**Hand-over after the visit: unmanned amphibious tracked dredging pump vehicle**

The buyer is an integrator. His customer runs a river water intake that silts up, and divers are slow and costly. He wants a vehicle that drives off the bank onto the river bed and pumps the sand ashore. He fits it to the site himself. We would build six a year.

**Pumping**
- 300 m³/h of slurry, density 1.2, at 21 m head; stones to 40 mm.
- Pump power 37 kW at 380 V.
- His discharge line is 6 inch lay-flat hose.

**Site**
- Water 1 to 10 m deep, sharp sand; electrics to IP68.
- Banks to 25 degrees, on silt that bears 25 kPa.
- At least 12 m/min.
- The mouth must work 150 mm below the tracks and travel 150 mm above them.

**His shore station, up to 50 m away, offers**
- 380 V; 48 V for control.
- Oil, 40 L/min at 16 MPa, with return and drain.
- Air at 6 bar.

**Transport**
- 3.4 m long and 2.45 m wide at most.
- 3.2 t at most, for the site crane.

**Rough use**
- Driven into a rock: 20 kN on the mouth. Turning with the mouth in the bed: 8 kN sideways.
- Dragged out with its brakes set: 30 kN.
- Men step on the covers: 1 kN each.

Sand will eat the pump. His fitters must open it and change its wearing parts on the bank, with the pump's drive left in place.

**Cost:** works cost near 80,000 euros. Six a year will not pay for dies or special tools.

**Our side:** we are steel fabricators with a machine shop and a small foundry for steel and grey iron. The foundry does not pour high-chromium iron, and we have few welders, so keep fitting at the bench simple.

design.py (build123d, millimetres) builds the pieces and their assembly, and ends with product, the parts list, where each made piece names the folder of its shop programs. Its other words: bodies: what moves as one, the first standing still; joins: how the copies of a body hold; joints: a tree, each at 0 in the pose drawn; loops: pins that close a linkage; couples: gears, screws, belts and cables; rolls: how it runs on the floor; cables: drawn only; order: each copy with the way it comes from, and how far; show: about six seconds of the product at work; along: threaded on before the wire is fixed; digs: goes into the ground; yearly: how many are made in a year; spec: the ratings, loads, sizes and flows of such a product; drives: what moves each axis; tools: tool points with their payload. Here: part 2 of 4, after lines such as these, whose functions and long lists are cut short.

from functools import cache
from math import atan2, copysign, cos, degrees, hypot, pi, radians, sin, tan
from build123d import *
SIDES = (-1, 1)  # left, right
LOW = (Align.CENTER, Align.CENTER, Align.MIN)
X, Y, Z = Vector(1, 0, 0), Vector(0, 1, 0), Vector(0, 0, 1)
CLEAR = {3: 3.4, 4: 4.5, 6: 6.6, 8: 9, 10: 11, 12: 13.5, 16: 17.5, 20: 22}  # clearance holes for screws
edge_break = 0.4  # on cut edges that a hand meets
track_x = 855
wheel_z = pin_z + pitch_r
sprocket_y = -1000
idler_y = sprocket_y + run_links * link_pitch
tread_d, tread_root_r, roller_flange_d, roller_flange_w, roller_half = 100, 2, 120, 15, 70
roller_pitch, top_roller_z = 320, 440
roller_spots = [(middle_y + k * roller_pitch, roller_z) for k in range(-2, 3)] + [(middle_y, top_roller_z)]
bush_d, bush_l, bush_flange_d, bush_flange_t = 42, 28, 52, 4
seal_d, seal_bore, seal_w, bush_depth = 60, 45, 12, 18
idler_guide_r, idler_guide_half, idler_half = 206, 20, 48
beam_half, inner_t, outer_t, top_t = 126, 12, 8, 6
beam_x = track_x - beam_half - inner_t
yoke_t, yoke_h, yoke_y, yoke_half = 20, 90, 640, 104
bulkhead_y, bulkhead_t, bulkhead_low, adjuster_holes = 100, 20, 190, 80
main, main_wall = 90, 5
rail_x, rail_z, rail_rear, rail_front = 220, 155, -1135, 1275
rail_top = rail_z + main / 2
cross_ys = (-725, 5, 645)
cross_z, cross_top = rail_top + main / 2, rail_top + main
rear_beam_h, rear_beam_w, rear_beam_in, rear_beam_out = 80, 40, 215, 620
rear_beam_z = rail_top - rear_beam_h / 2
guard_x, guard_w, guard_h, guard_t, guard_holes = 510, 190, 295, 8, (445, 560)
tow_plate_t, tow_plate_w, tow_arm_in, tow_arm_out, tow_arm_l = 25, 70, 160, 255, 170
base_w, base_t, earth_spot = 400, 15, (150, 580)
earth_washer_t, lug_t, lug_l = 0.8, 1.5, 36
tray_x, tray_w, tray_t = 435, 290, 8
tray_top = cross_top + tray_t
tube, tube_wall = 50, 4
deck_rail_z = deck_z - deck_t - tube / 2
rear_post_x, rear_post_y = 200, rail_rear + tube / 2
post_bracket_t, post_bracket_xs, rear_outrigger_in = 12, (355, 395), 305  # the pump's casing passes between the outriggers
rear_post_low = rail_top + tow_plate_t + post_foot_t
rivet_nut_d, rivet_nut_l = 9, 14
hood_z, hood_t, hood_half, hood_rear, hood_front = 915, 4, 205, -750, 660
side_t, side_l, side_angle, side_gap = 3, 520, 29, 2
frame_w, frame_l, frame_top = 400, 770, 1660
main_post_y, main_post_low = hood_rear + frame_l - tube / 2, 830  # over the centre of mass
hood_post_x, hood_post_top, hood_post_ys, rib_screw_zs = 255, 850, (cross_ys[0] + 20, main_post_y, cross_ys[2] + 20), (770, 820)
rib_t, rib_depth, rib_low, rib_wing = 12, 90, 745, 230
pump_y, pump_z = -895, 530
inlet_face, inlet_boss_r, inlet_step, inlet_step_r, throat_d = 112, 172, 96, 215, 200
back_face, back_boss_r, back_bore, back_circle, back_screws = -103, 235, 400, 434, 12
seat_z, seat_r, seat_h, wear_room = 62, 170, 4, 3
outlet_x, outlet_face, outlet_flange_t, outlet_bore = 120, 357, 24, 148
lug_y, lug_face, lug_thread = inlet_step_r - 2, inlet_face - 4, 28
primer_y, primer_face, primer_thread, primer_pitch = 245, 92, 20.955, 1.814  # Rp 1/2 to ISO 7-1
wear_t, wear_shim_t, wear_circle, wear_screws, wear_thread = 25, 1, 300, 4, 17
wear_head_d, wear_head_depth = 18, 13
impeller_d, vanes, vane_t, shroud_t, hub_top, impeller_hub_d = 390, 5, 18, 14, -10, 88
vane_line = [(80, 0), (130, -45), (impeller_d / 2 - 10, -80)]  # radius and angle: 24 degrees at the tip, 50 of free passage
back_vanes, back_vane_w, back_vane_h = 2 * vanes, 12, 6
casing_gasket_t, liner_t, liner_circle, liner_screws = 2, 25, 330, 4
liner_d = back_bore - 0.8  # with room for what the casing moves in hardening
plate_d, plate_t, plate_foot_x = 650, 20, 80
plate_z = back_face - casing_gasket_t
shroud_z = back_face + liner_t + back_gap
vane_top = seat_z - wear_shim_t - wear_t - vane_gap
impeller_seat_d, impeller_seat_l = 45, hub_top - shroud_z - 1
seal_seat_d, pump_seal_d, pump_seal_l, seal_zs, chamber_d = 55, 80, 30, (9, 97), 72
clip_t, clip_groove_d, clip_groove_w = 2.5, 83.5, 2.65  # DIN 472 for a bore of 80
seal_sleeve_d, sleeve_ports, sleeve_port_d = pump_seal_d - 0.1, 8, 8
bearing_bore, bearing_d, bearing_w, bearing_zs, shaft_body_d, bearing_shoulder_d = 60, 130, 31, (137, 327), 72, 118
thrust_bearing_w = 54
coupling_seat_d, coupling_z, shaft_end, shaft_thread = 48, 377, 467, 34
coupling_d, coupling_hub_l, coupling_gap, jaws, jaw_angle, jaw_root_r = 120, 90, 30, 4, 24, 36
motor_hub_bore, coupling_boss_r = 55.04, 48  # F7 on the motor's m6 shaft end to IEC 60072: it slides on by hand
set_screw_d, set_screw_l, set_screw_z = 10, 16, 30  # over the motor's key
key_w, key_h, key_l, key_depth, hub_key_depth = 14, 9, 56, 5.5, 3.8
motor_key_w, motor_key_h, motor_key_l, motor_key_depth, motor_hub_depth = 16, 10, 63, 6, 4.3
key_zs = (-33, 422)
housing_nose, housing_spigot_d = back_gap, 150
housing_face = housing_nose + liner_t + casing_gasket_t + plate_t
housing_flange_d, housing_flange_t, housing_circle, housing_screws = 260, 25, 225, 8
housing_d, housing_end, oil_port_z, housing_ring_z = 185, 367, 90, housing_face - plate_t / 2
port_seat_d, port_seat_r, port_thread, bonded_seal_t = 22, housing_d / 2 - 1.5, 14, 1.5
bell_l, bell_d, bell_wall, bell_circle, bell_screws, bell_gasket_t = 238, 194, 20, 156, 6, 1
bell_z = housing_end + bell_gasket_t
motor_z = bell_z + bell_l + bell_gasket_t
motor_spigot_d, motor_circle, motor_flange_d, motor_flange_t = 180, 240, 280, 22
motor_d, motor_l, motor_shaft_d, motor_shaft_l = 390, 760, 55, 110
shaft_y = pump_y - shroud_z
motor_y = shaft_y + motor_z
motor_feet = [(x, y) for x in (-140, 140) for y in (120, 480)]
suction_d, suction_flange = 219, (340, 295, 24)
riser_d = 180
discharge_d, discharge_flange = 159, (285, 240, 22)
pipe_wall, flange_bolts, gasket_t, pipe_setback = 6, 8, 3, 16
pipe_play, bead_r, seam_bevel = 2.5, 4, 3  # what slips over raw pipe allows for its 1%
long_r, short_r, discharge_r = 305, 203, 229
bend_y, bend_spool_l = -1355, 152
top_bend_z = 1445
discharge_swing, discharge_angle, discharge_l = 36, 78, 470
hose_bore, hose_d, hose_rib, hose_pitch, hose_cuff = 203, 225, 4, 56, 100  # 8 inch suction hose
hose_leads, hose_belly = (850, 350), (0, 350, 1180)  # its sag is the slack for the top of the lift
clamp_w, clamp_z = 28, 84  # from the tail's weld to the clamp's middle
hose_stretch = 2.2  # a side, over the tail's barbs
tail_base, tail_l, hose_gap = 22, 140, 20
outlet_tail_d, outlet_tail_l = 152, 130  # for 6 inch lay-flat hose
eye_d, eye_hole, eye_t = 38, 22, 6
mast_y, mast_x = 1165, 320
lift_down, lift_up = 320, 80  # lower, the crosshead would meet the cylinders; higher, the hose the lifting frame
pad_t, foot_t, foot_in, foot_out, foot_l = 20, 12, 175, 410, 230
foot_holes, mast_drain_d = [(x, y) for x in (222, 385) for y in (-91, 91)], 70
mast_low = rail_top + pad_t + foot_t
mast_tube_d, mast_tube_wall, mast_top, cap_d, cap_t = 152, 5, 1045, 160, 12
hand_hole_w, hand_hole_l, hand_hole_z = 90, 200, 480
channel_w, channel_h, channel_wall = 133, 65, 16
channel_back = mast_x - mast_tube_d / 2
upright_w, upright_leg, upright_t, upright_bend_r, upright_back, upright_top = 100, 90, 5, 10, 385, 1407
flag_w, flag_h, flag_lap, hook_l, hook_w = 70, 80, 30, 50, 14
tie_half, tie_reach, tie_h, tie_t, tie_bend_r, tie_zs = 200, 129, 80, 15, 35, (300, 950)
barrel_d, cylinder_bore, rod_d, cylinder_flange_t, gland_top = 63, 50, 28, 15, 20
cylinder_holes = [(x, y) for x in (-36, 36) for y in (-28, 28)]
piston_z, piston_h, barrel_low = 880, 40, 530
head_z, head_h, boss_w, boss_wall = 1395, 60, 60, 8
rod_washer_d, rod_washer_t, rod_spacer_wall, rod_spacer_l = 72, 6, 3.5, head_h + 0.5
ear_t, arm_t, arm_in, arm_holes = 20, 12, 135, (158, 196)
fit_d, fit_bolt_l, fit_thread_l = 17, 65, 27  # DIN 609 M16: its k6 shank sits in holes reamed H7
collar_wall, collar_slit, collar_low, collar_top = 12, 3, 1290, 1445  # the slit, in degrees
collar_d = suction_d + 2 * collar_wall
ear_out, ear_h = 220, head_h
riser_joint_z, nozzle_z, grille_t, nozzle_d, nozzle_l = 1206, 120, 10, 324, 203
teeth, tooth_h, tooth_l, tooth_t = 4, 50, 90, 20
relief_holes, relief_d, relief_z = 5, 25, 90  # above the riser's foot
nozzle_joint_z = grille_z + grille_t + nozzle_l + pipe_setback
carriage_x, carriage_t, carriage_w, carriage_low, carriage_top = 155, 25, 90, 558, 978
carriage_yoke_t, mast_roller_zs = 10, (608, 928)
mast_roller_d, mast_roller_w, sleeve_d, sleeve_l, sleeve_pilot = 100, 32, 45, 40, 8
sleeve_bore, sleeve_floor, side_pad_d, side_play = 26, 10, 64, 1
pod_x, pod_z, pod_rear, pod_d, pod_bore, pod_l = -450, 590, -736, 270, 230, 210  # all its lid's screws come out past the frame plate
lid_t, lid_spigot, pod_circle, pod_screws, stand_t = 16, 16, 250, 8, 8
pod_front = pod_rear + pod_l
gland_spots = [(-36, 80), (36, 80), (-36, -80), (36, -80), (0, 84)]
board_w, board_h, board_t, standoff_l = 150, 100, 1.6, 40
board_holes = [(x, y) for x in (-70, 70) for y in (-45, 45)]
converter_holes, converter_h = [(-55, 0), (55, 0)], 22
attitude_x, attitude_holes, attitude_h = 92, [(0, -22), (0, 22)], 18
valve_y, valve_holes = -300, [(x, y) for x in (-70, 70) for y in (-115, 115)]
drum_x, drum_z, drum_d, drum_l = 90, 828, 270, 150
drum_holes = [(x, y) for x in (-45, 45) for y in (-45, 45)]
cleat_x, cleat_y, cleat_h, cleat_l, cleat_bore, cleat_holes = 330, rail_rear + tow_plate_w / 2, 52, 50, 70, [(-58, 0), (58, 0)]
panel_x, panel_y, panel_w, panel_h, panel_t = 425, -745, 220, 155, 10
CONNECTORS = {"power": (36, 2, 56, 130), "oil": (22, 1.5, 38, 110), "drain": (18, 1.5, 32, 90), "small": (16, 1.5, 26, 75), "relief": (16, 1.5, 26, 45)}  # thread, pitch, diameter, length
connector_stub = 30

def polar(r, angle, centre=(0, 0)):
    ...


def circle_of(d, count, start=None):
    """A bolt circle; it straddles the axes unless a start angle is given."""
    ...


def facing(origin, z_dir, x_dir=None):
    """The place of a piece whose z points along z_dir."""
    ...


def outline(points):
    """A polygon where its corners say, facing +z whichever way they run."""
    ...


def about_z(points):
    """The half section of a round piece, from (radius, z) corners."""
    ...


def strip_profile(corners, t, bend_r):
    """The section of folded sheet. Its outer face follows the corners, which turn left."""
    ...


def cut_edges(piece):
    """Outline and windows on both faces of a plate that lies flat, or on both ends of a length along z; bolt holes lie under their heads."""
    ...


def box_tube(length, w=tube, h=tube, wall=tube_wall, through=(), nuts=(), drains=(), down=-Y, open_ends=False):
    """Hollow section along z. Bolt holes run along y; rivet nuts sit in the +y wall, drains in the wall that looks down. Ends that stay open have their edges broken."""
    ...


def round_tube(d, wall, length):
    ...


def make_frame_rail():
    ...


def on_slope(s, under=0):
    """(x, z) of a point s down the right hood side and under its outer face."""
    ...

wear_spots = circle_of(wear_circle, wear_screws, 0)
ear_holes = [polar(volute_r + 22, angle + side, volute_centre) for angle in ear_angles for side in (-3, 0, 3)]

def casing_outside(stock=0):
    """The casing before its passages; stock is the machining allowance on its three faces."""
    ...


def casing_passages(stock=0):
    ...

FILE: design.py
def make_pump_casing():
    with BuildPart() as casing:
        add(casing_outside())
        flanges = [casing.faces().filter_by(way).sort_by(way)[-1] for way in (Axis.Z, Axis.Y)]  # inlet and outlet
        chamfer([edge for face in flanges for edge in face.edges()], edge_break)
        add(casing_passages(), mode=Mode.SUBTRACT)
        with Locations((0, 0, inlet_face)), Locations(*circle_of(suction_flange[1], flange_bolts)):
            Hole(10, 31)
        with Locations(facing((outlet_x, outlet_face, 0), Y)), Locations(*circle_of(discharge_flange[1], flange_bolts)):
            Hole(10, outlet_flange_t + 4)
        with Locations(facing((0, 0, back_face), -Z)), Locations(*circle_of(back_circle, back_screws)):
            Hole(6, 24)
        with Locations((0, 0, inlet_face)), Locations(*wear_spots):  # the inlet's gasket seals them
            CounterBoreHole(CLEAR[10] / 2, wear_head_d / 2, wear_head_depth, inlet_face - seat_z + 1)
        with Locations((0, lug_y, lug_face)):  # for a hoist ring
            Hole(8, lug_thread)
        with Locations((outlet_x, primer_y, primer_face)):
            Hole(primer_thread / 2, primer_face / 2)
        with Locations(*ear_holes):
            Hole(CLEAR[6] / 2)
    return casing.part


def make_wear_plate():
    """Its threads are blind, from the back, so that no screw lies in the wearing face."""
    with BuildPart() as plate:
        with BuildSketch():
            Circle(impeller_d / 2)
            Circle(throat_d / 2, mode=Mode.SUBTRACT)
        extrude(amount=wear_t)
        with Locations(facing((0, 0, 0), -Z)), Locations(*wear_spots):
            Hole(5, wear_thread)
    return plate.part


def make_wear_shim():
    """Sets the gap over the vanes; more go under the plate as plate and vanes wear."""
    with BuildPart() as shim:
        with BuildSketch():
            Circle(seat_r)
            Circle(throat_d / 2, mode=Mode.SUBTRACT)
            with Locations(*wear_spots):
                Circle(CLEAR[10] / 2, mode=Mode.SUBTRACT)
        extrude(amount=wear_shim_t)
    return shim.part


def impeller_body(stock=0):
    """Semi-open, with backward-curved vanes. Back vanes relieve seal and thrust bearing. Stock is the machining allowance."""
    r, hub, back = impeller_d / 2, impeller_hub_d / 2, shroud_z + back_vane_h
    root = back + shroud_t
    with BuildPart(mode=Mode.PRIVATE) as vane:
        for z, t in ((root - 2, vane_t), (vane_top, vane_t - 5)):
            with BuildSketch(Plane.XY.offset(z)):
                with BuildLine() as camber:
                    ThreePointArc(*[polar(*point) for point in vane_line])
                SlotArc(camber.wire(), t)
        loft(ruled=True)
        if stock:
            extrude(vane.faces().sort_by(Axis.Z)[-1], stock)
    with BuildPart(mode=Mode.PRIVATE) as body:
        revolve(about_z([(0, shroud_z - stock), (hub - stock / 3, shroud_z - stock), (hub + back_vane_h / 3, back), (r - 0.4, back), (r, back + shroud_t / 2), (r - 0.4, root),
                         (hub + 14, root), (hub + 2, root + 12), (hub, hub_top + stock), (0, hub_top + stock)]), Axis.Z)
        with PolarLocations(0, vanes):
            add(vane.part)
        with BuildSketch(Plane((0, 0, back), x_dir=X, z_dir=-Z)):
            with PolarLocations((r + hub) / 2 + 3, back_vanes, 180 / back_vanes):
                SlotOverall(r - hub - 12, back_vane_w)
        extrude(amount=back_vane_h + stock, taper=5)
    return body.part


balance_holes = circle_of(240, vanes, 0)  # they vent the seal's room and hold it down on the mill


def make_impeller():
    with BuildPart() as impeller:
        add(impeller_body())
        with BuildSketch(Plane.XY.offset(shroud_z)):
            Circle(impeller_seat_d / 2)
            Rectangle(impeller_seat_d / 2 + hub_key_depth, key_w, align=(Align.MIN, Align.CENTER))  # DIN 6885 keyway
        extrude(amount=hub_top - shroud_z, mode=Mode.SUBTRACT)
        with Locations(*balance_holes):
            Hole(CLEAR[8] / 2)
    return impeller.part


def make_impeller_cap():
    with BuildPart() as cap:
        revolve(about_z([(CLEAR[16] / 2, 0), (40, 0), (40, 4), (26, 12), (CLEAR[16] / 2, 12)]), Axis.Z)
    return cap.part


def make_back_liner():
    """Its rim centres the casing on the bearing housing's spigot."""
    with BuildPart() as liner:
        with BuildSketch():
            Circle(liner_d / 2)
            Circle(housing_spigot_d / 2, mode=Mode.SUBTRACT)
            with Locations(*circle_of(liner_circle, liner_screws)):
                Circle(6, mode=Mode.SUBTRACT)
        extrude(amount=liner_t)
    return liner.part


plate_feet = [(s * plate_foot_x, cross_z - pump_z) for s in SIDES]


def make_frame_plate():
    with BuildPart() as plate:
        with BuildSketch():
            Circle(plate_d / 2)
            Circle(housing_spigot_d / 2, mode=Mode.SUBTRACT)
        extrude(amount=plate_t)
        chamfer(plate.edges().group_by(Axis.Z)[0].sort_by(SortBy.LENGTH)[0], 1.5)  # lead-in for the O-ring
        chamfer(cut_edges(plate), edge_break)
        with Locations((0, 0, plate_t)):
            with Locations(*circle_of(back_circle, back_screws), *circle_of(liner_circle, liner_screws)):
                Hole(CLEAR[12] / 2)
            with Locations(*circle_of(housing_circle, housing_screws)):
                Hole(6)
            with Locations(*plate_feet):
                Hole(8)
    return plate.part


def flat_ring(d, bore, t, circle, count, hole):
    with BuildPart(mode=Mode.PRIVATE) as ring:
        with BuildSketch():
            Circle(d / 2)
            Circle(bore / 2, mode=Mode.SUBTRACT)
            with Locations(*circle_of(circle, count)):
                Circle(hole / 2, mode=Mode.SUBTRACT)
        extrude(amount=t)
    return ring.part


def make_casing_gasket():
    """It lies under casing and liner, and so covers every hole in the frame plate that water could reach."""
    with BuildPart() as gasket:
        add(flat_ring(2 * back_boss_r, housing_spigot_d + 1, casing_gasket_t, back_circle, back_screws, CLEAR[12]))
        with Locations(*circle_of(liner_circle, liner_screws)):
            Hole(CLEAR[12] / 2)
    return gasket.part


def make_bell_gasket():
    return flat_ring(housing_d, bearing_d + 1, bell_gasket_t, bell_circle, bell_screws, CLEAR[10])


def make_motor_gasket():
    return flat_ring(motor_flange_d, motor_spigot_d + 1, bell_gasket_t, motor_circle, 4, CLEAR[16])


def make_pump_shaft():
    rear, front = bearing_zs
    steps = [(impeller_seat_d - 0.04, -impeller_seat_l, 0), (seal_seat_d - 0.04, 0, rear), (bearing_bore + 0.02, rear, rear + thrust_bearing_w)]
    back = [(coupling_seat_d + 0.02, shaft_end, coupling_z), (seal_seat_d, coupling_z, front + bearing_w), (bearing_bore + 0.02, front + bearing_w, front)]
    rising = [p for d, a, b in steps for p in ((d / 2 - 1, a), (d / 2, a + 1), (d / 2, b))]
    falling = [p for d, a, b in back for p in ((d / 2 - 1, a), (d / 2, a - 1), (d / 2, b))][::-1]
    with BuildPart() as shaft:
        revolve(about_z([(0, -impeller_seat_l), *rising, (shaft_body_d / 2, rear + thrust_bearing_w), (shaft_body_d / 2, front), *falling, (0, shaft_end)]), Axis.Z)
        with Locations(facing((0, 0, -impeller_seat_l), -Z)):
            Hole(8, shaft_thread)
        for z, d in zip(key_zs, (impeller_seat_d, coupling_seat_d)):
            with BuildSketch(Plane((d / 2 - key_depth, 0, z), x_dir=Z, z_dir=X)):
                SlotOverall(key_l, key_w)
            extrude(amount=key_h, mode=Mode.SUBTRACT)
    return shaft.part


def parallel_key(w, h, length):
    """Bought: DIN 6885 A."""
    with BuildPart() as key:
        with BuildSketch():
            SlotOverall(length, w)
        extrude(amount=h)
    return key.part


oil_ports = [facing((0, e * port_seat_r, oil_port_z), Y * e) for e in SIDES]


def make_bearing_housing():
    spigot, flange, r = housing_spigot_d / 2 - 0.04, housing_flange_d / 2, housing_d / 2
    flange_end, rear = housing_face + housing_flange_t, bearing_zs[0]
    groove = [(spigot, housing_ring_z - 2.1), (spigot - 2.8, housing_ring_z - 2.1), (spigot - 2.8, housing_ring_z + 2.1), (spigot, housing_ring_z + 2.1)]
    outside = [(spigot - 1, housing_nose), (spigot, housing_nose + 2), *groove, (spigot, housing_face), (flange, housing_face), (flange, flange_end - 1), (flange - 1, flange_end),
               (r + 4, flange_end), (r, flange_end + 4), (r, housing_end - 1), (r - 1, housing_end)]
    seat, mouth, seal_floor, sleeve_z = pump_seal_d / 2, rear - 3, seal_zs[1] + pump_seal_l, seal_zs[0] + pump_seal_l
    low, high = seal_zs[0] - clip_groove_w, seal_zs[0]
    clip = [(seat, high), (clip_groove_d / 2, high), (clip_groove_d / 2, low), (seat, low)]
    oil_room = [(seat, seal_zs[1] - 1), (seat + 1, seal_zs[1] - 2), (seat + 1, sleeve_z + 7), (seat, sleeve_z + 6)]  # the ports open here, where they cannot nick a seal's O-ring
    inside = [(bearing_d / 2 + 1, housing_end), (bearing_d / 2, housing_end - 1), (bearing_d / 2, rear), (bearing_shoulder_d / 2, rear), (bearing_shoulder_d / 2, mouth),
              (chamber_d / 2, mouth), (chamber_d / 2, seal_floor), (seat, seal_floor), *oil_room, *clip, (seat, housing_nose + 1), (seat + 1, housing_nose)]
    with BuildPart() as housing:
        revolve(about_z(outside + inside), Axis.Z)
        with Locations((0, 0, flange_end)), Locations(*circle_of(housing_circle, housing_screws)):
            Hole(CLEAR[12] / 2, housing_flange_t)
        with Locations((0, 0, housing_end)), Locations(*circle_of(bell_circle, bell_screws)):
            Hole(5, 24)
        with Locations(*oil_ports):  # the seal chamber is filled and drained below, and vented and fed on top
            Cylinder(port_seat_d / 2, 5, align=LOW, mode=Mode.SUBTRACT)
            Hole(5, port_thread)
            Hole(4.25, r - chamber_d / 2 + 2)
    return housing.part


def make_bell_housing():
    """Its spigot shuts the bearings in with 0.5 of end play, and 0.3 when its gasket is drawn down."""
    spigot, r, flange = bearing_d / 2 - 0.03, bell_d / 2, motor_flange_d / 2
    nose = bearing_zs[1] + bearing_w + 0.5 - bell_z
    with BuildPart() as bell:
        revolve(about_z([(bearing_shoulder_d / 2, nose), (spigot - 1, nose), (spigot, nose + 1), (spigot, 0), (r - 2, 0), (r, 2), (r, bell_l - motor_flange_t), (flange, bell_l - motor_flange_t),
                         (flange, bell_l - 1), (flange - 1, bell_l), (motor_spigot_d / 2 + 1, bell_l), (motor_spigot_d / 2, bell_l - 1), (motor_spigot_d / 2, bell_wall), (bearing_shoulder_d / 2, bell_wall)]), Axis.Z)
        with Locations((0, 0, bell_wall)), Locations(*circle_of(bell_circle, bell_screws)):
            Hole(CLEAR[10] / 2, bell_wall)
        with Locations((0, 0, bell_l)), Locations(*circle_of(motor_circle, 4)):
            Hole(CLEAR[16] / 2, motor_flange_t)
    return bell.part


def make_bearing_inner(w):
    """Bought: inner ring and balls of a 6312 or a 3312."""
    with BuildPart() as ring:
        revolve(about_z([(bearing_bore / 2, 0), (41, 0), (41, 6), (56, 9), (56, w - 9), (41, w - 6), (41, w), (bearing_bore / 2, w)]), Axis.Z)
    return ring.part


def make_bearing_outer(w):
    with BuildPart() as ring:
        revolve(about_z([(bearing_d / 2, 0), (bearing_d / 2, w), (54, w), (54, w - 8.5), (56.03, w - 8.95), (56.03, 8.95), (54, 8.5), (54, 0)]), Axis.Z)
    return ring.part


def make_pump_seal():
    """Bought: cartridge mechanical seal, pushed in on its own O-ring and kept by a circlip."""
    return round_tube(pump_seal_d, (pump_seal_d - seal_seat_d) / 2, pump_seal_l)


def make_seal_sleeve():
    """Keeps the two seals apart; oil passes through its holes however it is turned. Seals and sleeve all come out at the impeller's end."""
    length = seal_zs[1] - seal_zs[0] - pump_seal_l
    with BuildPart() as sleeve:
        add(round_tube(seal_sleeve_d, (seal_sleeve_d - chamber_d) / 2, length))
        with Locations(*[facing((x, y, length / 2), (x, y, 0), Z) for x, y in circle_of(seal_sleeve_d, sleeve_ports)]):
            Hole(sleeve_port_d / 2, seal_sleeve_d - chamber_d)
    return sleeve.part


def make_seal_clip():
    """Bought: retaining ring for a bore, as it sits in its groove."""
    with BuildPart() as clip:
        with BuildSketch():
            Circle(clip_groove_d / 2)
            with Locations((-1, 0)):
                Circle(clip_groove_d / 2 - 6, mode=Mode.SUBTRACT)
            with Locations((-clip_groove_d / 2, 0)):
                Rectangle(20, 16, mode=Mode.SUBTRACT)
        extrude(amount=clip_t)
    return clip.part


motor_key_z = -motor_shaft_l + 45


def jaw_sections(count):
    with BuildSketch(mode=Mode.PRIVATE) as section:
        with PolarLocations(0, count):
            add(outline([polar(r, e * jaw_angle / 2) for r, e in ((10, -1), (coupling_d, -1), (coupling_d, 1), (10, 1))]))
        Circle(coupling_d / 2, mode=Mode.INTERSECT)
        Circle(jaw_root_r, mode=Mode.SUBTRACT)
    return section.sketch


def coupling_hub(bore, w, keyway):
    """Bought: half of a jaw coupling. Each half is keyed to its shaft in the open, and the jaws plug together."""
    r = coupling_d / 2
    with BuildPart() as hub:
        revolve(about_z([(bore / 2 + 1, 0), (coupling_boss_r, 0), (coupling_boss_r, coupling_hub_l - 15), (r, coupling_hub_l - 15), (r, coupling_hub_l), (bore / 2, coupling_hub_l), (bore / 2, 1)]), Axis.Z)
        Box(bore / 2 + keyway, w, coupling_hub_l, align=(Align.MIN, Align.CENTER, Align.MIN), mode=Mode.SUBTRACT)
        extrude(Pos(0, 0, coupling_hub_l) * jaw_sections(jaws), coupling_gap - 4)
        chamfer(hub.edges().group_by(Axis.Z)[-1].filter_by(GeomType.LINE), 3)
    return hub.part


def make_motor_hub():
    """Bought: a sliding fit, so that no force goes through the motor's bearings. The key drives it, and a set screw on the key keeps its place."""
    with BuildPart() as hub:
        add(coupling_hub(motor_hub_bore, motor_key_w, motor_hub_depth))
        with Locations(facing((coupling_boss_r, 0, set_screw_z), X)):
            Hole(set_screw_d / 2, coupling_boss_r - motor_hub_bore / 2)
    return hub.part


def make_coupling_spider():
    with BuildPart() as spider:
        with BuildSketch():
            Circle(coupling_d / 2 - 1)
            Circle(jaw_root_r - 6, mode=Mode.SUBTRACT)
            add(jaw_sections(2 * jaws), mode=Mode.SUBTRACT)
        extrude(amount=coupling_gap - 0.2)
    return spider.part


motor_foot = pump_z - cross_top - base_t
terminal_z, terminal_top, motor_gland_x, motor_gland_y, motor_gland_l = 160, 275, 42, 240, 40


def make_pump_motor():
    """Bought: case and stator of the submersible motor. Its z runs forward from the flange, its y up."""
    r, neck = motor_d / 2, motor_shaft_d / 2 + 0.05
    bands = [(r - dr, 130 + 60 * k + dz) for k in range(9) for dr, dz in ((12, 0), (0, 4), (0, 20), (12, 24))]
    with BuildPart() as motor:
        revolve(about_z([(neck, -8), (motor_spigot_d / 2 - 0.04, -8), (motor_spigot_d / 2 - 0.04, 0), (motor_flange_d / 2, 0), (motor_flange_d / 2, 40), (r, 70), (r, 110), (r - 12, 114), *bands,
                         (r - 12, motor_l - 90), (r, motor_l - 86), (r, motor_l - 50), (r - 60, motor_l), (0, motor_l), (0, motor_l - 39.8), (neck, motor_l - 39.8), (neck, 620), (121, 620), (121, 140), (neck, 140)]), Axis.Z)
        with Locations(*[(x, -motor_foot + 55, y - motor_y) for x, y in motor_feet]):
            Box(60, 110, 80)
        with Locations((0, terminal_top - 55, terminal_z + 160)):
            Box(170, 110, 170)
        for s, d in zip(SIDES, (46, 22)):  # glands for the cable and the air tube
            with Locations((s * motor_gland_x, motor_gland_y, terminal_z + 75 - motor_gland_l)):
                Cylinder(d / 2, motor_gland_l, align=LOW)
        with Locations(*[facing((x, -motor_foot, y - motor_y), -Y) for x, y in motor_feet]):
            Hole(8, 30)
        with Locations(facing((0, 0, 0), -Z)), Locations(*circle_of(motor_circle, 4)):
            Hole(8, 24)
    return motor.part


def make_motor_rotor():
    r = motor_shaft_d / 2
    with BuildPart() as rotor:
        revolve(about_z([(0, -motor_shaft_l), (r - 1, -motor_shaft_l), (r, 1 - motor_shaft_l), (r, 140.2), (120, 140.2), (120, 619.8), (r, 619.8), (r, motor_l - 40), (0, motor_l - 40)]), Axis.Z)
        with BuildSketch(Plane((r - motor_key_depth, 0, motor_key_z), x_dir=Z, z_dir=X)):
            SlotOverall(motor_key_l, motor_key_w)
        extrude(amount=motor_key_h, mode=Mode.SUBTRACT)
    return rotor.part


def make_oil_fitting():
    """Bought: M10 hose nipple."""
    with BuildPart() as fitting:
        with BuildSketch():
            RegularPolygon(8.5, 6, major_radius=False)
        extrude(amount=8)
        Cylinder(5, 26, align=LOW)
        Cylinder(5, 10, align=LOW, rotation=(180, 0, 0))
        with Locations((0, 0, 26)):
            Hole(2.5)
    return fitting.part


def make_drain_plug():
    """Bought: M10 hexagon plug with a collar."""
    with BuildPart() as plug:
        with BuildSketch():
            RegularPolygon(6.5, 6, major_radius=False)
        extrude(amount=9)
        Cylinder(8.5, 3, align=LOW)
        Cylinder(5, 10, align=LOW, rotation=(180, 0, 0))
    return plug.part


ejector_z, ejector_inlet = 45, 45


def make_ejector():
    """Bought: it draws the air out of the casing, and so the water over the hose's crest, while the lay-flat discharge hose is sucked shut."""
    with BuildPart() as ejector:
        with BuildSketch():
            RegularPolygon(15, 6, major_radius=False)
        extrude(amount=14)
        Cylinder(primer_thread / 2, 15, align=LOW, rotation=(180, 0, 0))
        Cylinder(14, ejector_z + 16, align=LOW)
        with Locations(facing((ejector_inlet, 0, ejector_z), -X)):  # air nozzle and diffuser
            Cone(7, 12, 2 * ejector_inlet, align=LOW)
    return ejector.part


# ---------------------------------------------------------------- Pipework


def elbow(d, r, angle, beads=(0, 1)):
    """Bought butt-weld elbow: it starts along z and turns toward x. The beads of its seams are drawn on its start (0) and end (1)."""
    inset = degrees(2 * bead_r / r)
    with BuildPart(mode=Mode.PRIVATE) as piece:
        with BuildSketch():
            Circle(d / 2)
            Circle(d / 2 - pipe_wall, mode=Mode.SUBTRACT)
        revolve(axis=Axis((r, 0, 0), Y), revolution_arc=angle)
        with Locations(*[elbow_end(r, (inset, angle - inset)[end]) for end in beads]):
            Torus(d / 2 - 1.5, bead_r)
    return piece.part


def elbow_end(r, angle):
    return Pos(r, 0, 0) * Rot(0, angle, 0) * Pos(-r, 0, 0)


def make_long_elbow():
    return elbow(suction_d, long_r, 90)


def make_short_elbow():
    return elbow(suction_d, short_r, 90)


def make_top_elbow():
    return elbow(suction_d, short_r, 90, beads=[1])


def make_discharge_elbow():
    return elbow(discharge_d, discharge_r, discharge_angle, beads=[1])


def slip_on_flange(size, pipe_d):
    """Bought. Its face lies on z = 0; the fillet weld at the pipe's end is drawn on it."""
    (d, circle, t), bore = size, (pipe_d + pipe_play) / 2
    with BuildPart(mode=Mode.PRIVATE) as flange:
        add(flat_ring(d, 2 * bore, t, circle, flange_bolts, CLEAR[20]))
        revolve(about_z([(bore, pipe_setback - pipe_wall), (bore, pipe_setback), (pipe_d / 2 - pipe_wall, pipe_setback)]), Axis.Z)
    return flange.part


def make_suction_flange():
    return slip_on_flange(suction_flange, suction_d)


def make_riser_flange():
    return slip_on_flange(suction_flange, riser_d)


def make_discharge_flange():
    return slip_on_flange(discharge_flange, discharge_d)


def make_suction_gasket():
    return flat_ring(suction_flange[0], suction_d - 2 * pipe_wall, gasket_t, suction_flange[1], flange_bolts, CLEAR[20])


def make_discharge_gasket():
    return flat_ring(discharge_flange[0], discharge_d - 2 * pipe_wall, gasket_t, discharge_flange[1], flange_bolts, CLEAR[20])


inlet_y = pump_y - inlet_face - gasket_t
inlet_pipe_l = inlet_y - pipe_setback - bend_y - short_r
riser_low = nozzle_joint_z + gasket_t + pipe_setback
top_spool_low = riser_joint_z + gasket_t + pipe_setback


def make_inlet_pipe():
    return round_tube(suction_d, pipe_wall, inlet_pipe_l)


def make_bend_spool():
    with BuildPart() as spool:
        add(round_tube(suction_d, pipe_wall, bend_spool_l))
        chamfer(spool.edges().filter_by(GeomType.CIRCLE).group_by(SortBy.RADIUS)[-1], seam_bevel)
    return spool.part


def make_riser_pipe():
    """Its relief holes stay above the bed, and let water in when the nozzle is buried."""
    with BuildPart() as riser:
        add(round_tube(riser_d, pipe_wall, riser_joint_z - pipe_setback - riser_low))
        with Locations(*[facing((x, y, relief_z), (x, y, 0), Z) for x, y in circle_of(riser_d, relief_holes, 90)]):
            Hole(relief_d / 2, 2 * pipe_wall)
    return riser.part


def make_top_spool():
    return round_tube(suction_d, pipe_wall, top_bend_z - top_spool_low)


def make_discharge_pipe():
    return round_tube(discharge_d, pipe_wall, discharge_l)


def hose_tail(pipe_d, d, length):
    r, bore = d / 2, d / 2 - 8
    ribs = [(r - dr, tail_base + 22 + 15 * k + dz) for k in range(5) for dr, dz in ((0, 0), (2.5, 0), (2.5, 7), (0, 7))]
    with BuildPart(mode=Mode.PRIVATE) as tail:
        revolve(about_z([(pipe_d / 2 - pipe_wall, 0), (pipe_d / 2, 0), (pipe_d / 2, tail_base - 6), (r, tail_base), *ribs, (r, length - 5), (r - 2, length), (bore + 1, length), (bore, length - 1),
                         (bore, tail_base)]), Axis.Z)
    return tail.part


def make_suction_tail():
    return hose_tail(suction_d, hose_bore, tail_l)


def make_discharge_tail():
    return hose_tail(discharge_d, outlet_tail_d, outlet_tail_l)


def make_hose_eye():
    """For the wire that keeps a hose from blowing off."""
    with BuildPart() as eye:
        with BuildSketch():
            with Locations((eye_d / 2, 0)):
                Circle(eye_d / 2)
            Rectangle(eye_d / 2, 16, align=(Align.MIN, Align.CENTER))
            with Locations((eye_d / 2, 0)):
                Circle(eye_hole / 2, mode=Mode.SUBTRACT)
        extrude(amount=eye_t)
    return eye.part


top_elbow_at = facing((0, mast_y, top_bend_z), Z, -Y)
long_elbow_at = facing((0, bend_y, pump_z + short_r + 2 * bend_spool_l), Z, Y)
tails_at = [top_elbow_at * elbow_end(short_r, 90), long_elbow_at * elbow_end(long_r, 90)]


def make_spiral_hose():
    """Bought: it hangs from the mast's tail to the suction bend's, with a plain cuff on each."""
    front, rear = (Plane(at).offset(tail_base + hose_gap) for at in tails_at)
    a, b = front.offset(hose_cuff), rear.offset(hose_cuff)
    path = Edge.make_bezier(a.origin, a.origin + a.z_dir * hose_leads[0], hose_belly, b.origin + b.z_dir * hose_leads[1], b.origin)
    count = 4 * round(path.length / hose_pitch)
    spots = [(front.origin, front.z_dir), *((path @ (k / count), path % (k / count)) for k in range(count + 1)), (rear.origin, -rear.z_dir)]
    stations = [Plane(origin, x_dir=X, z_dir=way) for origin, way in spots]
    with BuildPart() as hose:
        for k, station in enumerate(stations):
            with BuildSketch(station):
                Circle(hose_d / 2 + hose_rib * (k % 4 == 3))
        loft(ruled=True)
        for station in [stations[0], *stations[1:-1:4], stations[-1]]:
            with BuildSketch(station):
                Circle(hose_bore / 2 - hose_stretch)
        loft(ruled=True, mode=Mode.SUBTRACT)
    return hose.part


def make_hose_clamp():
    """Bought: heavy bolt clamp."""
    r = hose_d / 2
    with BuildPart() as clamp:
        add(round_tube(hose_d + 5, 2.5, clamp_w))
        with Locations((-r - 11, -24, 0), (-r - 11, 24, 0)):
            Cylinder(12, clamp_w, align=LOW)
        with Locations((-r - 13, 0, clamp_w / 2)):
            Cylinder(5, 110, rotation=(90, 0, 0))
    return clamp.part


def make_nozzle():
    """Bought: concentric reducer, DN300 to DN200."""
    side = [(nozzle_d / 2, 0), (nozzle_d / 2, 25), (suction_d / 2, nozzle_l - 50), (suction_d / 2, nozzle_l)]
    with BuildPart() as cone:
        revolve(about_z(side + [(r - pipe_wall, z) for r, z in side[::-1]]), Axis.Z)
    return cone.part


def make_grille():
    """Passes stones to 40. It is solid where the teeth are welded on."""
    with BuildPart() as grille:
        with BuildSketch():
            Circle(nozzle_d / 2 + 4)
            with Locations(*[(50 * i, 50 * j) for i in range(-3, 4) for j in range(-3, 4) if hypot(i, j) < 2.7 and hypot(i, j) != 2]):
                RectangleRounded(40, 40, 5, mode=Mode.SUBTRACT)
        extrude(amount=grille_t)
        chamfer(cut_edges(grille), edge_break)
    return grille.part


def make_nozzle_tooth():
    """The teeth rake the bed and hold the grille off it, so that water comes in all round."""
    r = nozzle_d / 2
    with BuildPart() as tooth:
        extrude(outline([(r - tooth_l, 0), (r, 0), (r, -tooth_h), (r - 25, -tooth_h)]), tooth_t)
    return tooth.part


# ---------------------------------------------------------------- Mast and lift


def mast_plate(t, hole):
    with BuildPart(mode=Mode.PRIVATE) as plate:
        with BuildSketch():
            with Locations(((foot_in + foot_out) / 2, 0)):
                RectangleRounded(foot_out - foot_in, foot_l, 8)
            with Locations((mast_x, 0)):
                Circle(mast_drain_d / 2, mode=Mode.SUBTRACT)
            with Locations(*foot_holes):
                Circle(hole / 2, mode=Mode.SUBTRACT)
        extrude(amount=t)
    return plate.part


def make_mast_pad():
    return mast_plate(pad_t, 16)


def make_mast_foot():
    return mast_plate(foot_t, CLEAR[16])


mast_l = mast_top - cap_t - mast_low


def make_mast_tube():
    """The hand hole faces aft; the cylinder's hoses and plug are made up through it, and leave by it."""
    with BuildPart() as column:
        add(round_tube(mast_tube_d, mast_tube_wall, mast_l))
        with BuildSketch(Plane.XZ):
            with Locations((0, hand_hole_z - mast_low)):
                SlotOverall(hand_hole_l, hand_hole_w, rotation=90)
        extrude(amount=mast_tube_d, mode=Mode.SUBTRACT)
    return column.part


def make_mast_channel():
    with BuildPart() as channel:
        with BuildSketch():
            Rectangle(channel_w, channel_h, align=(Align.CENTER, Align.MIN))
            with Locations((0, channel_wall)):
                Rectangle(channel_w - 2 * channel_wall, channel_h, align=(Align.CENTER, Align.MIN), mode=Mode.SUBTRACT)
        extrude(amount=mast_l)
        chamfer(cut_edges(channel), edge_break)
    return channel.part


def make_mast_cap():
    with BuildPart() as cap:
        with BuildSketch():
            Circle(cap_d / 2)
            Circle(barrel_d / 2 + 0.3, mode=Mode.SUBTRACT)
            with Locations(*cylinder_holes):
                Circle(5, mode=Mode.SUBTRACT)
        extrude(amount=cap_t)
    return cap.part


def u_section(half, leg, t, bend_r):
    """A folded U with its back on y = 0 and its legs toward +y."""
    return strip_profile([(-half, leg), (-half, 0), (half, 0), (half, leg)], t, bend_r)


def make_mast_upright():
    """Guards the cylinder's rod."""
    with BuildPart() as upright:
        extrude(u_section(upright_w / 2, upright_leg, upright_t, upright_bend_r), upright_top - mast_top)
        chamfer([*cut_edges(upright), *upright.edges().filter_by(Axis.Z).group_by(Axis.Y)[-1]], edge_break)
    return upright.part


def make_mast_tie():
    """It bows forward, round the riser's flanges."""
    with BuildPart() as tie:
        extrude(u_section(tie_half, tie_reach, tie_t, tie_bend_r), tie_h)
        chamfer(cut_edges(tie), edge_break)
    return tie.part


def make_mast_flag():
    with BuildPart() as flag:
        with BuildSketch():
            RectangleRounded(flag_w, flag_h + flag_lap, 3)
        extrude(amount=upright_t)
    return flag.part


def make_mast_hook():
    with BuildPart() as hook:
        with BuildSketch():
            Rectangle(hook_w, flag_h + flag_lap, align=(Align.MAX, Align.MAX))
            Rectangle(hook_l, hook_w, align=(Align.MAX, Align.MAX))
            fillet(vertices().sort_by_distance((0, 0))[0], hook_w - 2)
        extrude(amount=upright_t)
    return hook.part


def make_lift_cylinder():
    """Bought: barrel with head flange; both ports, the load-holding cartridge and the stroke sensor's plug are in its foot."""
    low, floor, roof = barrel_low - mast_top, piston_z - lift_down - mast_top, piston_z + piston_h + lift_up - mast_top
    with BuildPart() as barrel:
        Box(100, 78, cylinder_flange_t, align=LOW)
        revolve(about_z([(0, low), (barrel_d / 2, low), (barrel_d / 2, cylinder_flange_t), (26, cylinder_flange_t), (26, gland_top), (0, gland_top)]), Axis.Z)
        revolve(about_z([(0, floor), (cylinder_bore / 2, floor), (cylinder_bore / 2, roof), (rod_d / 2 + 0.03, roof), (rod_d / 2 + 0.03, gland_top), (0, gland_top)]), Axis.Z, mode=Mode.SUBTRACT)
        with Locations(*[(x, y, cylinder_flange_t) for x, y in cylinder_holes]):
            Hole(CLEAR[10] / 2, cylinder_flange_t)
    return barrel.part


rod_thread = rod_spacer_l + rod_washer_t + 23


def make_lift_rod():
    low, piston = piston_z - head_z, cylinder_bore / 2 - 0.03
    with BuildPart() as rod:
        revolve(about_z([(0, low), (piston, low), (piston, low + piston_h), (rod_d / 2, low + piston_h), (rod_d / 2, -rod_washer_t), (10, -rod_washer_t), (10, rod_thread), (0, rod_thread)]), Axis.Z)
    return rod.part


def make_rod_washer():
    return washer(20.4, rod_washer_d, rod_washer_t)


def make_rod_spacer():
    """The nut clamps it between two washers, where the crosshead floats 8 each way: the rods take no side load."""
    return round_tube(rod_d, rod_spacer_wall, rod_spacer_l)


def make_riser_collar():
    """Rolled and left open: it springs over the raw pipe, and is drawn tight for welding."""
    with BuildPart() as collar:
        with BuildSketch(Plane.XZ), Locations((suction_d / 2, 0)):
            Rectangle(collar_wall, collar_top - collar_low, align=Align.MIN)
        revolve(axis=Axis.Z, revolution_arc=360 - collar_slit)
    return collar.part


def make_collar_ear():
    with BuildPart() as ear:
        with BuildSketch():
            with Locations((collar_d / 2, 0)):
                Rectangle(ear_out - collar_d / 2, ear_h, align=(Align.MIN, Align.CENTER))
            with Locations(*[(x, 0) for x in arm_holes]):
                Circle(fit_d / 2, mode=Mode.SUBTRACT)
        extrude(amount=ear_t)
    return ear.part


def make_crosshead_arm():
    with BuildPart() as arm:
        with BuildSketch():
            with Locations((arm_in, 0)):
                Rectangle(mast_x - boss_w / 2 - arm_in, head_h, align=(Align.MIN, Align.CENTER))
            with Locations((ear_out + 30, 0)):
                RectangleRounded(50, 28, 8, mode=Mode.SUBTRACT)
            with Locations(*[(x, 0) for x in arm_holes]):
                Circle(fit_d / 2, mode=Mode.SUBTRACT)
        extrude(amount=arm_t)
    return arm.part


def make_crosshead_boss():
    return box_tube(head_h, boss_w, boss_w, boss_wall)


def make_carriage_yoke():
    """One from each side saddles the raw pipe."""
    with BuildPart() as yoke:
        with BuildSketch():
            half = [(carriage_x, carriage_w / 2 - 5), (50, 118), (15, 118)]
            add(outline(half + [(x, -y) for x, y in half[::-1]]))
            Circle(riser_d / 2, mode=Mode.SUBTRACT)
        extrude(amount=carriage_yoke_t)
    return yoke.part


def make_carriage_plate():
    with BuildPart() as plate:
        with BuildSketch():
            with Locations((0, (carriage_low + carriage_top) / 2)):
                RectangleRounded(carriage_w, carriage_top - carriage_low, 10)
        extrude(amount=carriage_t)
        chamfer(cut_edges(plate), edge_break)
        with Locations(*[(0, z, carriage_t) for z in mast_roller_zs]):
            CounterBoreHole(8, sleeve_d / 2, sleeve_pilot)
    return plate.part


def make_mast_roller():
    """Bought: the thick outer ring of a support roller."""
    r, w = mast_roller_d / 2, mast_roller_w
    with BuildPart() as ring:
        revolve(about_z([(33, 1), (r - 1, 1), (r, 2), (r, w - 2), (r - 1, w - 1), (33, w - 1), (33, w - 3.95), (40.03, w - 3.95), (40.03, 3.95), (33, 3.95)]), Axis.Z)
    return ring.part


def make_mast_roller_inner():
    """Bought: its inner ring, side washers and rollers."""
    bore, w = sleeve_d / 2, mast_roller_w
    with BuildPart() as ring:
        revolve(about_z([(bore + 0.6, 0), (31, 0), (31, 4), (40, 4), (40, w - 4), (31, w - 4), (31, w), (bore + 0.6, w), (bore, w - 0.6), (bore, 0.6)]), Axis.Z)
    return ring.part

def make_roller_sleeve():
    """Its end is piloted in the carriage plate, and its head clamps the roller's inner ring."""
    r, head, tip, hole = sleeve_d / 2 - 0.02, side_pad_d / 2 - 1, 0.5 - sleeve_pilot, CLEAR[16] / 2
    with BuildPart() as sleeve:
        revolve(about_z([(hole, tip), (r - 0.5, tip), (r, tip + 0.5), (r, mast_roller_w), (head, mast_roller_w), (head, sleeve_l - 0.5), (head - 0.5, sleeve_l),
                         (sleeve_bore / 2, sleeve_l), (sleeve_bore / 2, sleeve_floor), (hole, sleeve_floor)]), Axis.Z)
    return sleeve.part


def make_side_pad():
    """One plugs each roller's sleeve and slides on the channel's web."""
    t = channel_back - channel_wall - carriage_x - carriage_t - sleeve_l - side_play
    r, stem = side_pad_d / 2, sleeve_bore / 2 + 0.045
    with BuildPart() as pad:
        revolve(about_z([(0, -9), (stem - 0.5, -9), (stem, -8), (stem, 0), (r, 0), (r, t - 2), (r - 2, t), (0, t)]), Axis.Z)
    return pad.part


# ---------------------------------------------------------------- Control pod and valves


def make_pod_tube():
    r, bore = pod_d / 2, pod_bore / 2
    with BuildPart() as pod:
        revolve(about_z([(bore + 1, 0), (r - 1, 0), (r, 1), (r, pod_l - 1), (r - 1, pod_l), (bore + 1, pod_l), (bore, pod_l - 3), (bore, 3)]), Axis.Z)
        with Locations(facing((0, 0, 0), -Z), (0, 0, pod_l)), Locations(*circle_of(pod_circle, pod_screws)):
            Hole(4, 20)
    return pod.part


pod_ring_z, pod_ring_d = -9, 5


def pod_lid(crown):
    """A flange on z = 0, and under it a spigot whose O-ring is squeezed 18%."""
    r, spigot, root = pod_d / 2, pod_bore / 2 - 0.05, pod_bore / 2 - 4.1
    groove = [(spigot, pod_ring_z - 2.85), (root, pod_ring_z - 2.85), (root, pod_ring_z + 2.85), (spigot, pod_ring_z + 2.85)]
    with BuildPart(mode=Mode.PRIVATE) as lid:
        revolve(about_z([(0, -lid_spigot), (spigot - 0.7, -lid_spigot), (spigot, 1.2 - lid_spigot), *groove, (spigot, 0), (r, 0), (r, lid_t - 1.5), (r - 1.5, lid_t), *crown]), Axis.Z)
        with Locations((0, 0, lid_t)), Locations(*circle_of(pod_circle, pod_screws)):
            Hole(CLEAR[8] / 2, lid_t)
    return lid.part


pod_crown = [(84, lid_t), (76, lid_t + 14), (42, lid_t + 14), (38, lid_t + 24), (0, lid_t + 24)]
jacking_holes = circle_of(pod_circle, 2, 90)  # M8: two of a lid's own screws push it off the tube


def make_pod_lid():
    with BuildPart() as lid:
        add(pod_lid(pod_crown))
        with Locations((0, 0, lid_t)), Locations(*jacking_holes):
            Hole(4, lid_t)
    return lid.part


def make_gland_lid():
    with BuildPart() as lid:
        add(pod_lid([(0, lid_t)]))
        with Locations(*[(x, y, lid_t) for x, y in gland_spots]):
            Hole(8)
        with Locations((0, 0, lid_t)), Locations(*jacking_holes):
            Hole(4, lid_t)
        for spots, d in ((board_holes, 3), (converter_holes, 4), ([(-attitude_x - x, y) for x, y in attitude_holes], 4)):
            with Locations(*[facing((x, y, -lid_spigot), -Z) for x, y in spots]):
                Hole(d / 2, 8)
    return lid.part


def make_board():
    with BuildPart() as board:
        with BuildSketch():
            Rectangle(board_w, board_h)
            with Locations(*board_holes):
                Circle(1.6, mode=Mode.SUBTRACT)
        extrude(amount=board_t)
    return board.part


def make_standoff():
    """Bought: hexagon spacer, male and female M3."""
    with BuildPart() as standoff:
        with BuildSketch():
            RegularPolygon(2.75, 6, major_radius=False)
        extrude(amount=standoff_l)
        Cylinder(1.5, 6, align=LOW, rotation=(180, 0, 0))
        with Locations((0, 0, standoff_l)):
            Hole(1.5, 8)
    return standoff.part


def make_converter():
    """Bought: potted DC converter, cooled through the lid."""
    with BuildPart() as converter:
        Box(124, 56, 4, align=LOW)
        Box(96, 56, converter_h, align=LOW)
        with Locations(*[(x, y, 4) for x, y in converter_holes]):
            Hole(CLEAR[4] / 2)
    return converter.part


def make_attitude_sensor():
    """Bought: it tells the operator heading and tilt when the machine is out of sight."""
    with BuildPart() as sensor:
        Box(30, 56, 4, align=LOW)
        Box(30, 32, attitude_h, align=LOW)
        with Locations(*[(x, y, 4) for x, y in attitude_holes]):
            Hole(CLEAR[4] / 2)
    return sensor.part


def connector(kind):
    """Bought: a bulkhead socket with the tether's plug in it, drawn as one. The air relief valve has the same shape."""
    d, _, body, length = CONNECTORS[kind]
    r = body / 2
    with BuildPart() as pair:
        with BuildSketch():
            RegularPolygon(r - 1, 6, major_radius=False)
        extrude(amount=8)
        revolve(about_z([(0, -connector_stub), (d / 2 - 2, -connector_stub), (d / 2 - 2, -panel_t), (d / 2, -panel_t), (d / 2, 4), (r - 3, 4), (r - 3, 0.3 * length), (r, 0.3 * length),
                         (r, 0.55 * length), (r - 3, 0.55 * length), (r - 3, 0.8 * length), (d / 2, length), (0, length)]), Axis.Z)
    return pair.part


def make_tether_cleat():
    """Bought: a hinged clamp whose bolt draws a rubber liner shut on the whole bundle."""
    with BuildPart() as cleat:
        with BuildSketch(Plane.XZ):
            Rectangle(140, 8, align=(Align.CENTER, Align.MIN))
            Rectangle(24, 2 * cleat_h + 14, align=(Align.CENTER, Align.MIN))
            with Locations((0, cleat_h)):
                Circle(cleat_bore / 2 + 11)
                Circle(cleat_bore / 2, mode=Mode.SUBTRACT)
        extrude(amount=cleat_l / 2, both=True)
        with Locations((0, 0, 2 * cleat_h + 4)):
            Cylinder(6, 50, rotation=(0, 90, 0))
        with Locations(*[(x, y, 8) for x, y in cleat_holes]):
            Hole(CLEAR[10] / 2, 8)
    return cleat.part


valve_h = 130


def make_valve_bank():
    """Bought: inlet section and three spool sections, each with two wet-pin solenoids."""
    with BuildPart() as bank:
        Box(170, 260, 12, align=LOW)
        Box(100, 240, valve_h, align=LOW)
        with Locations(*[(0, y, 70) for y in (-40, 20, 80)]):
            Cylinder(22, 240, rotation=(0, 90, 0))
        with Locations(*[(x, y, 12) for x, y in valve_holes]):
            Hole(CLEAR[8] / 2)
    return bank.part


def make_compensator():
    """Bought: spring-loaded oil reservoir for the pump's seal chamber."""
    r = drum_d / 2
    with BuildPart() as drum:
        revolve(about_z([(0, 0), (r - 3, 0), (r, 3), (r, 22), (r - 14, 24), (r - 14, drum_l - 30), (r - 44, drum_l), (0, drum_l)]), Axis.Z)
        with Locations(facing((0, 0, 0), -Z)), Locations(*drum_holes):
            Hole(5, 18)
    return drum.part


# ---------------------------------------------------------------- Standard parts

ACROSS_FLATS = {10: 16, 12: 18, 16: 24, 20: 30}
HEAD_HEIGHT = {10: 6.4, 12: 7.5, 16: 10, 20: 12.5}
NUT_HEIGHT = {10: 8.4, 12: 10.8, 16: 14.8, 20: 18}


@cache
def hex_bolt(d, length):
    with BuildPart() as bolt:
        with BuildSketch():
            RegularPolygon(ACROSS_FLATS[d] / 2, 6, major_radius=False)
        extrude(amount=HEAD_HEIGHT[d])
        Cylinder(d / 2, length, align=LOW, rotation=(180, 0, 0))
    return bolt.part


def make_crosshead_bolt():
    """Bought: fit bolt, whose shank carries the crosshead's moment without play."""
    with BuildPart() as bolt:
        add(hex_bolt(16, fit_bolt_l))
        shank_l = fit_bolt_l - fit_thread_l
        revolve(about_z([(0, 0), (fit_d / 2, 0), (fit_d / 2, 1 - shank_l), (fit_d / 2 - 0.5, -shank_l), (0, -shank_l)]), Axis.Z)
    return bolt.part


def make_grease_bolt():
    """Bought: M16 x 40, drilled through, with a nipple that stands 3 proud of its head."""
    with BuildPart() as bolt:
        add(hex_bolt(16, 40))
        Cylinder(5, HEAD_HEIGHT[16] + 3, align=LOW)
        with Locations(facing((0, 0, -40), -Z)):
            Hole(2, 40 + HEAD_HEIGHT[16])
    return bolt.part


@cache
def hex_nut(d):
    with BuildPart() as nut:
        with BuildSketch():
            RegularPolygon(ACROSS_FLATS[d] / 2, 6, major_radius=False)
            Circle(d / 2, mode=Mode.SUBTRACT)
        extrude(amount=NUT_HEIGHT[d])
    return nut.part


def socket_screw(d, length, head):
    with BuildPart() as screw:
        revolve(about_z([(0, -length), (d / 2, -length), *head, (0, head[-1][1])]), Axis.Z)
        with BuildSketch(Plane.XY.offset(head[-1][1])):
            RegularPolygon(d / 3, 6, major_radius=False)
        extrude(amount=-0.35 * d, mode=Mode.SUBTRACT)
    return screw.part


@cache
def cap_screw(d, length):
    r = {4: 3.5, 8: 6.5, 10: 8, 16: 12}[d]
    return socket_screw(d, length, [(d / 2, 0), (r, 0), (r, d)])


@cache
def button_screw(d, length):
    r = {3: 2.85, 6: 5.25}[d]
    return socket_screw(d, length, [(d / 2, 0), (r, 0), (r, 0.1 * d), (0.75 * r, 0.4 * d), (0.48 * r, 0.55 * d)])


def make_set_screw():
    r = set_screw_d / 2
    with BuildPart() as screw:
        add(socket_screw(set_screw_d, set_screw_l, [(r, 0)]))
        chamfer(screw.edges().sort_by(Axis.Z)[0], 0.6)
    return screw.part


def washer(bore, d, t):
    return round_tube(d, (d - bore) / 2, t)


def make_earth_lug():
    """Bought: the strap is crimped in its barrel."""
    with BuildPart() as lug:
        with BuildSketch():
            Circle(8)
            Rectangle(lug_l / 2, 9, align=(Align.MIN, Align.CENTER))
            Circle(4.2, mode=Mode.SUBTRACT)
        extrude(amount=lug_t)
        with Locations(facing((lug_l / 2 - 2, 0, 5), X)):
            Cylinder(5, lug_l / 2 + 2, align=LOW)
        with Locations(facing((lug_l, 0, 5), X)):
            Hole(4, 14)
    return lug.part


def make_rivet_nut():
    """Bought: drawn without its flush head and the bulge that setting raises."""
    return round_tube(rivet_nut_d, (rivet_nut_d - 6) / 2, rivet_nut_l)


def o_ring(bore, cord):
    with BuildPart() as ring:
        Torus((bore + cord) / 2, cord / 2)
    return ring.part


def make_gland():
    with BuildPart() as gland:
        with BuildSketch():
            RegularPolygon(9.5, 6, major_radius=False)
        extrude(amount=3.5)
        revolve(about_z([(0, -8), (8, -8), (8, 6), (10.6, 6), (10.6, 20), (7.6, 25), (0, 25)]), Axis.Z)
        with Locations((0, 0, 25)):
            Hole(5)
    return gland.part


# ---------------------------------------------------------------- Places


def lengthwise(x, t, y=0, z=0):
    """A plate t thick standing fore and aft, its middle at x; its own x and y are the robot's y and z."""
    return facing((x - t / 2, y, z), X)


def crosswise(y, t, x=0, z=0, side=1):
    """A plate t thick standing across, its middle at y; side -1 turns it round for the left."""
    return facing((x, y + side * t / 2, z), -Y * side, X * side)


def outward(s, x, y, z):
    """Pointing away from the centre line on side s, with its own y up."""
    return facing((s * x, y, z), X * s, Y * s)


def forward(x, y, z):
    """Pointing toward the mast, with its own y up."""
    return facing((x, y, z), Y, -X)


def spread(at, spots, z=0, flip=False):
    """Screws at these spots of a place, their heads toward its +z or, flipped, its -z."""
    return [at * facing((x, y, z), -Z if flip else Z) for x, y in spots]


def ends(wheels, inset):
    """Both ends of each wheel, pointing out of it, inset from its faces."""
    return [at * facing(Z * e * (half - inset), Z * e) for at, half in wheels for e in SIDES]


rollers_at = [facing((s * track_x, y, z), X) for s in SIDES for y, z in roller_spots]
idlers_at = [facing((s * track_x, idler_y, wheel_z), X) for s in SIDES]
wheels = [(at, roller_half) for at in rollers_at] + [(at, idler_half) for at in idlers_at]
collars_at = ends(wheels, bush_depth - bush_flange_t - 0.3)
roller_seats = [(s, y, z, beam_half, 180 * (z == top_roller_z)) for s in SIDES for y, z in roller_spots]  # side, place, half the gap, turn of the saddles
idler_seats = [(s, idler_y, wheel_z, yoke_half, 90) for s in SIDES]
drives_at = [outward(s, beam_x + inner_t, sprocket_y, wheel_z) for s in SIDES]
adjusters_at = [forward(s * track_x, bulkhead_y, wheel_z) for s in SIDES]
adjuster_spots = [(s * adjuster_holes / 2, 0) for s in SIDES]
pump_at = facing((0, pump_y, pump_z), -Y)
shaft_at = facing((0, shaft_y, pump_z), Y, X)
housing_at = forward(0, shaft_y, pump_z)
motor_at = forward(0, motor_y, pump_z)
rotor_at = shaft_at * Pos(0, 0, motor_z) * Rot(0, 0, 180 / jaws)
motor_hub_at = rotor_at * facing((0, 0, coupling_hub_l - motor_shaft_l), -Z)
set_screw_at = motor_hub_at * facing((motor_shaft_d / 2 - motor_key_depth + motor_key_h + set_screw_l, 0, set_screw_z), X)
earth_at = Pos(*earth_spot, cross_top + base_t + earth_washer_t)
bearings_at = [shaft_at * Pos(0, 0, z) for z in bearing_zs]
inlet_at = facing((0, inlet_y, pump_z), -Y)
outlet_at = Pos(outlet_x, pump_y, pump_z + outlet_face + gasket_t)
first_elbow_at = outlet_at * Rot(0, 0, discharge_swing - 90) * Pos(0, 0, pipe_setback)
discharge_pipe_at = first_elbow_at * elbow_end(discharge_r, discharge_angle)
second_elbow_at = discharge_pipe_at * Pos(0, 0, discharge_l) * Rot(0, 0, 180)
outlet_tail_at = second_elbow_at * elbow_end(discharge_r, discharge_angle)
eyes_at = [at * Rot(0, 0, turn + 90 * e) * Pos(d / 2, 0, 5) for at, d, turn in ((tails_at[0], suction_d, 0), (tails_at[1], suction_d, 0), (outlet_tail_at, discharge_d, -discharge_swing)) for e in SIDES]
riser_joints = [Pos(0, mast_y, z) for z in (nozzle_joint_z, riser_joint_z)]
under, over = facing((0, 0, 0), -Z), Pos(0, 0, gasket_t)
suction_bolts = circle_of(suction_flange[1], flange_bolts)
mast_sides = [Pos(0, mast_y, 0) * Rot(0, 0, 90 - 90 * s) for s in SIDES]
head_middle = head_z + head_h / 2
carriage_face = carriage_x + carriage_t
gland_lid_at = forward(pod_x, pod_front, pod_z)
pod_lid_at = facing((pod_x, pod_rear, pod_z), -Y)
pod_inside = gland_lid_at * facing((0, 0, -lid_spigot), -Z, -X)
valve_at = Pos(tray_x, valve_y, tray_top)
drum_stand_y = cross_ys[2] + main / 2
drum_at = forward(drum_x, drum_stand_y + 12, drum_z)
guard_bolts_at = [facing((s * x, rail_rear - rear_beam_w, rear_beam_z), -Y) for s in SIDES for x in guard_holes]
plate_bolts_at = spread(pump_at, plate_feet, plate_z - plate_t - main, True)
rib_bolts_at = [facing((s * hood_post_x, y + tube / 2, z), Y) for s in SIDES for y in hood_post_ys for z in rib_screw_zs]
end_rib_bolts_at = [facing((s * hood_post_x, y + tube / 2, z), Y) for s in SIDES for y in hood_post_ys[::2] for z in rib_screw_zs]
main_rib_bolts_at = [facing((s * hood_post_x, main_post_y + tube / 2 + rib_t, z), Y) for s in SIDES for z in rib_screw_zs]
frame_y = hood_rear + frame_l / 2
rails_at = [forward(s * rail_x, rail_rear, rail_z) for s in SIDES]
rear_posts_at = [Pos(s * rear_post_x, rear_post_y, rear_post_low) for s in SIDES]
post_bolts_at = [facing((s * x, rail_rear, deck_rail_z), -Y) for s in SIDES for x in post_bracket_xs]
mast_rollers_at = [outward(s, carriage_face, mast_y, z) for s in SIDES for z in mast_roller_zs]
ejector_at = pump_at * Pos(outlet_x, primer_y, primer_face)
cleat_at = Pos(cleat_x, cleat_y, rail_top + tow_plate_t)
panel_at = facing((panel_x, panel_y, tray_top), -Y)
attitude_at = pod_inside * Pos(attitude_x, 0, 0)


def hood_side_at(s):
    """The left sheet is the right one turned over."""
    x, z = on_slope(0, side_t if s > 0 else 0)
    return Pos(s * x, 0, z) * Rot(0, side_angle if s > 0 else 180 - side_angle, 0)


def hood_screw_at(s, along, y):
    x, z = on_slope(along)
    return Pos(s * x, y, z) * Rot(0, s * side_angle, 0)


def copies(shape, places):
    return [place * shape for place in places]


if __name__ == "__main__":
    assembly = Compound(children=[
        # Chassis weldment
        *copies(make_frame_rail(), rails_at),  # Frame rail
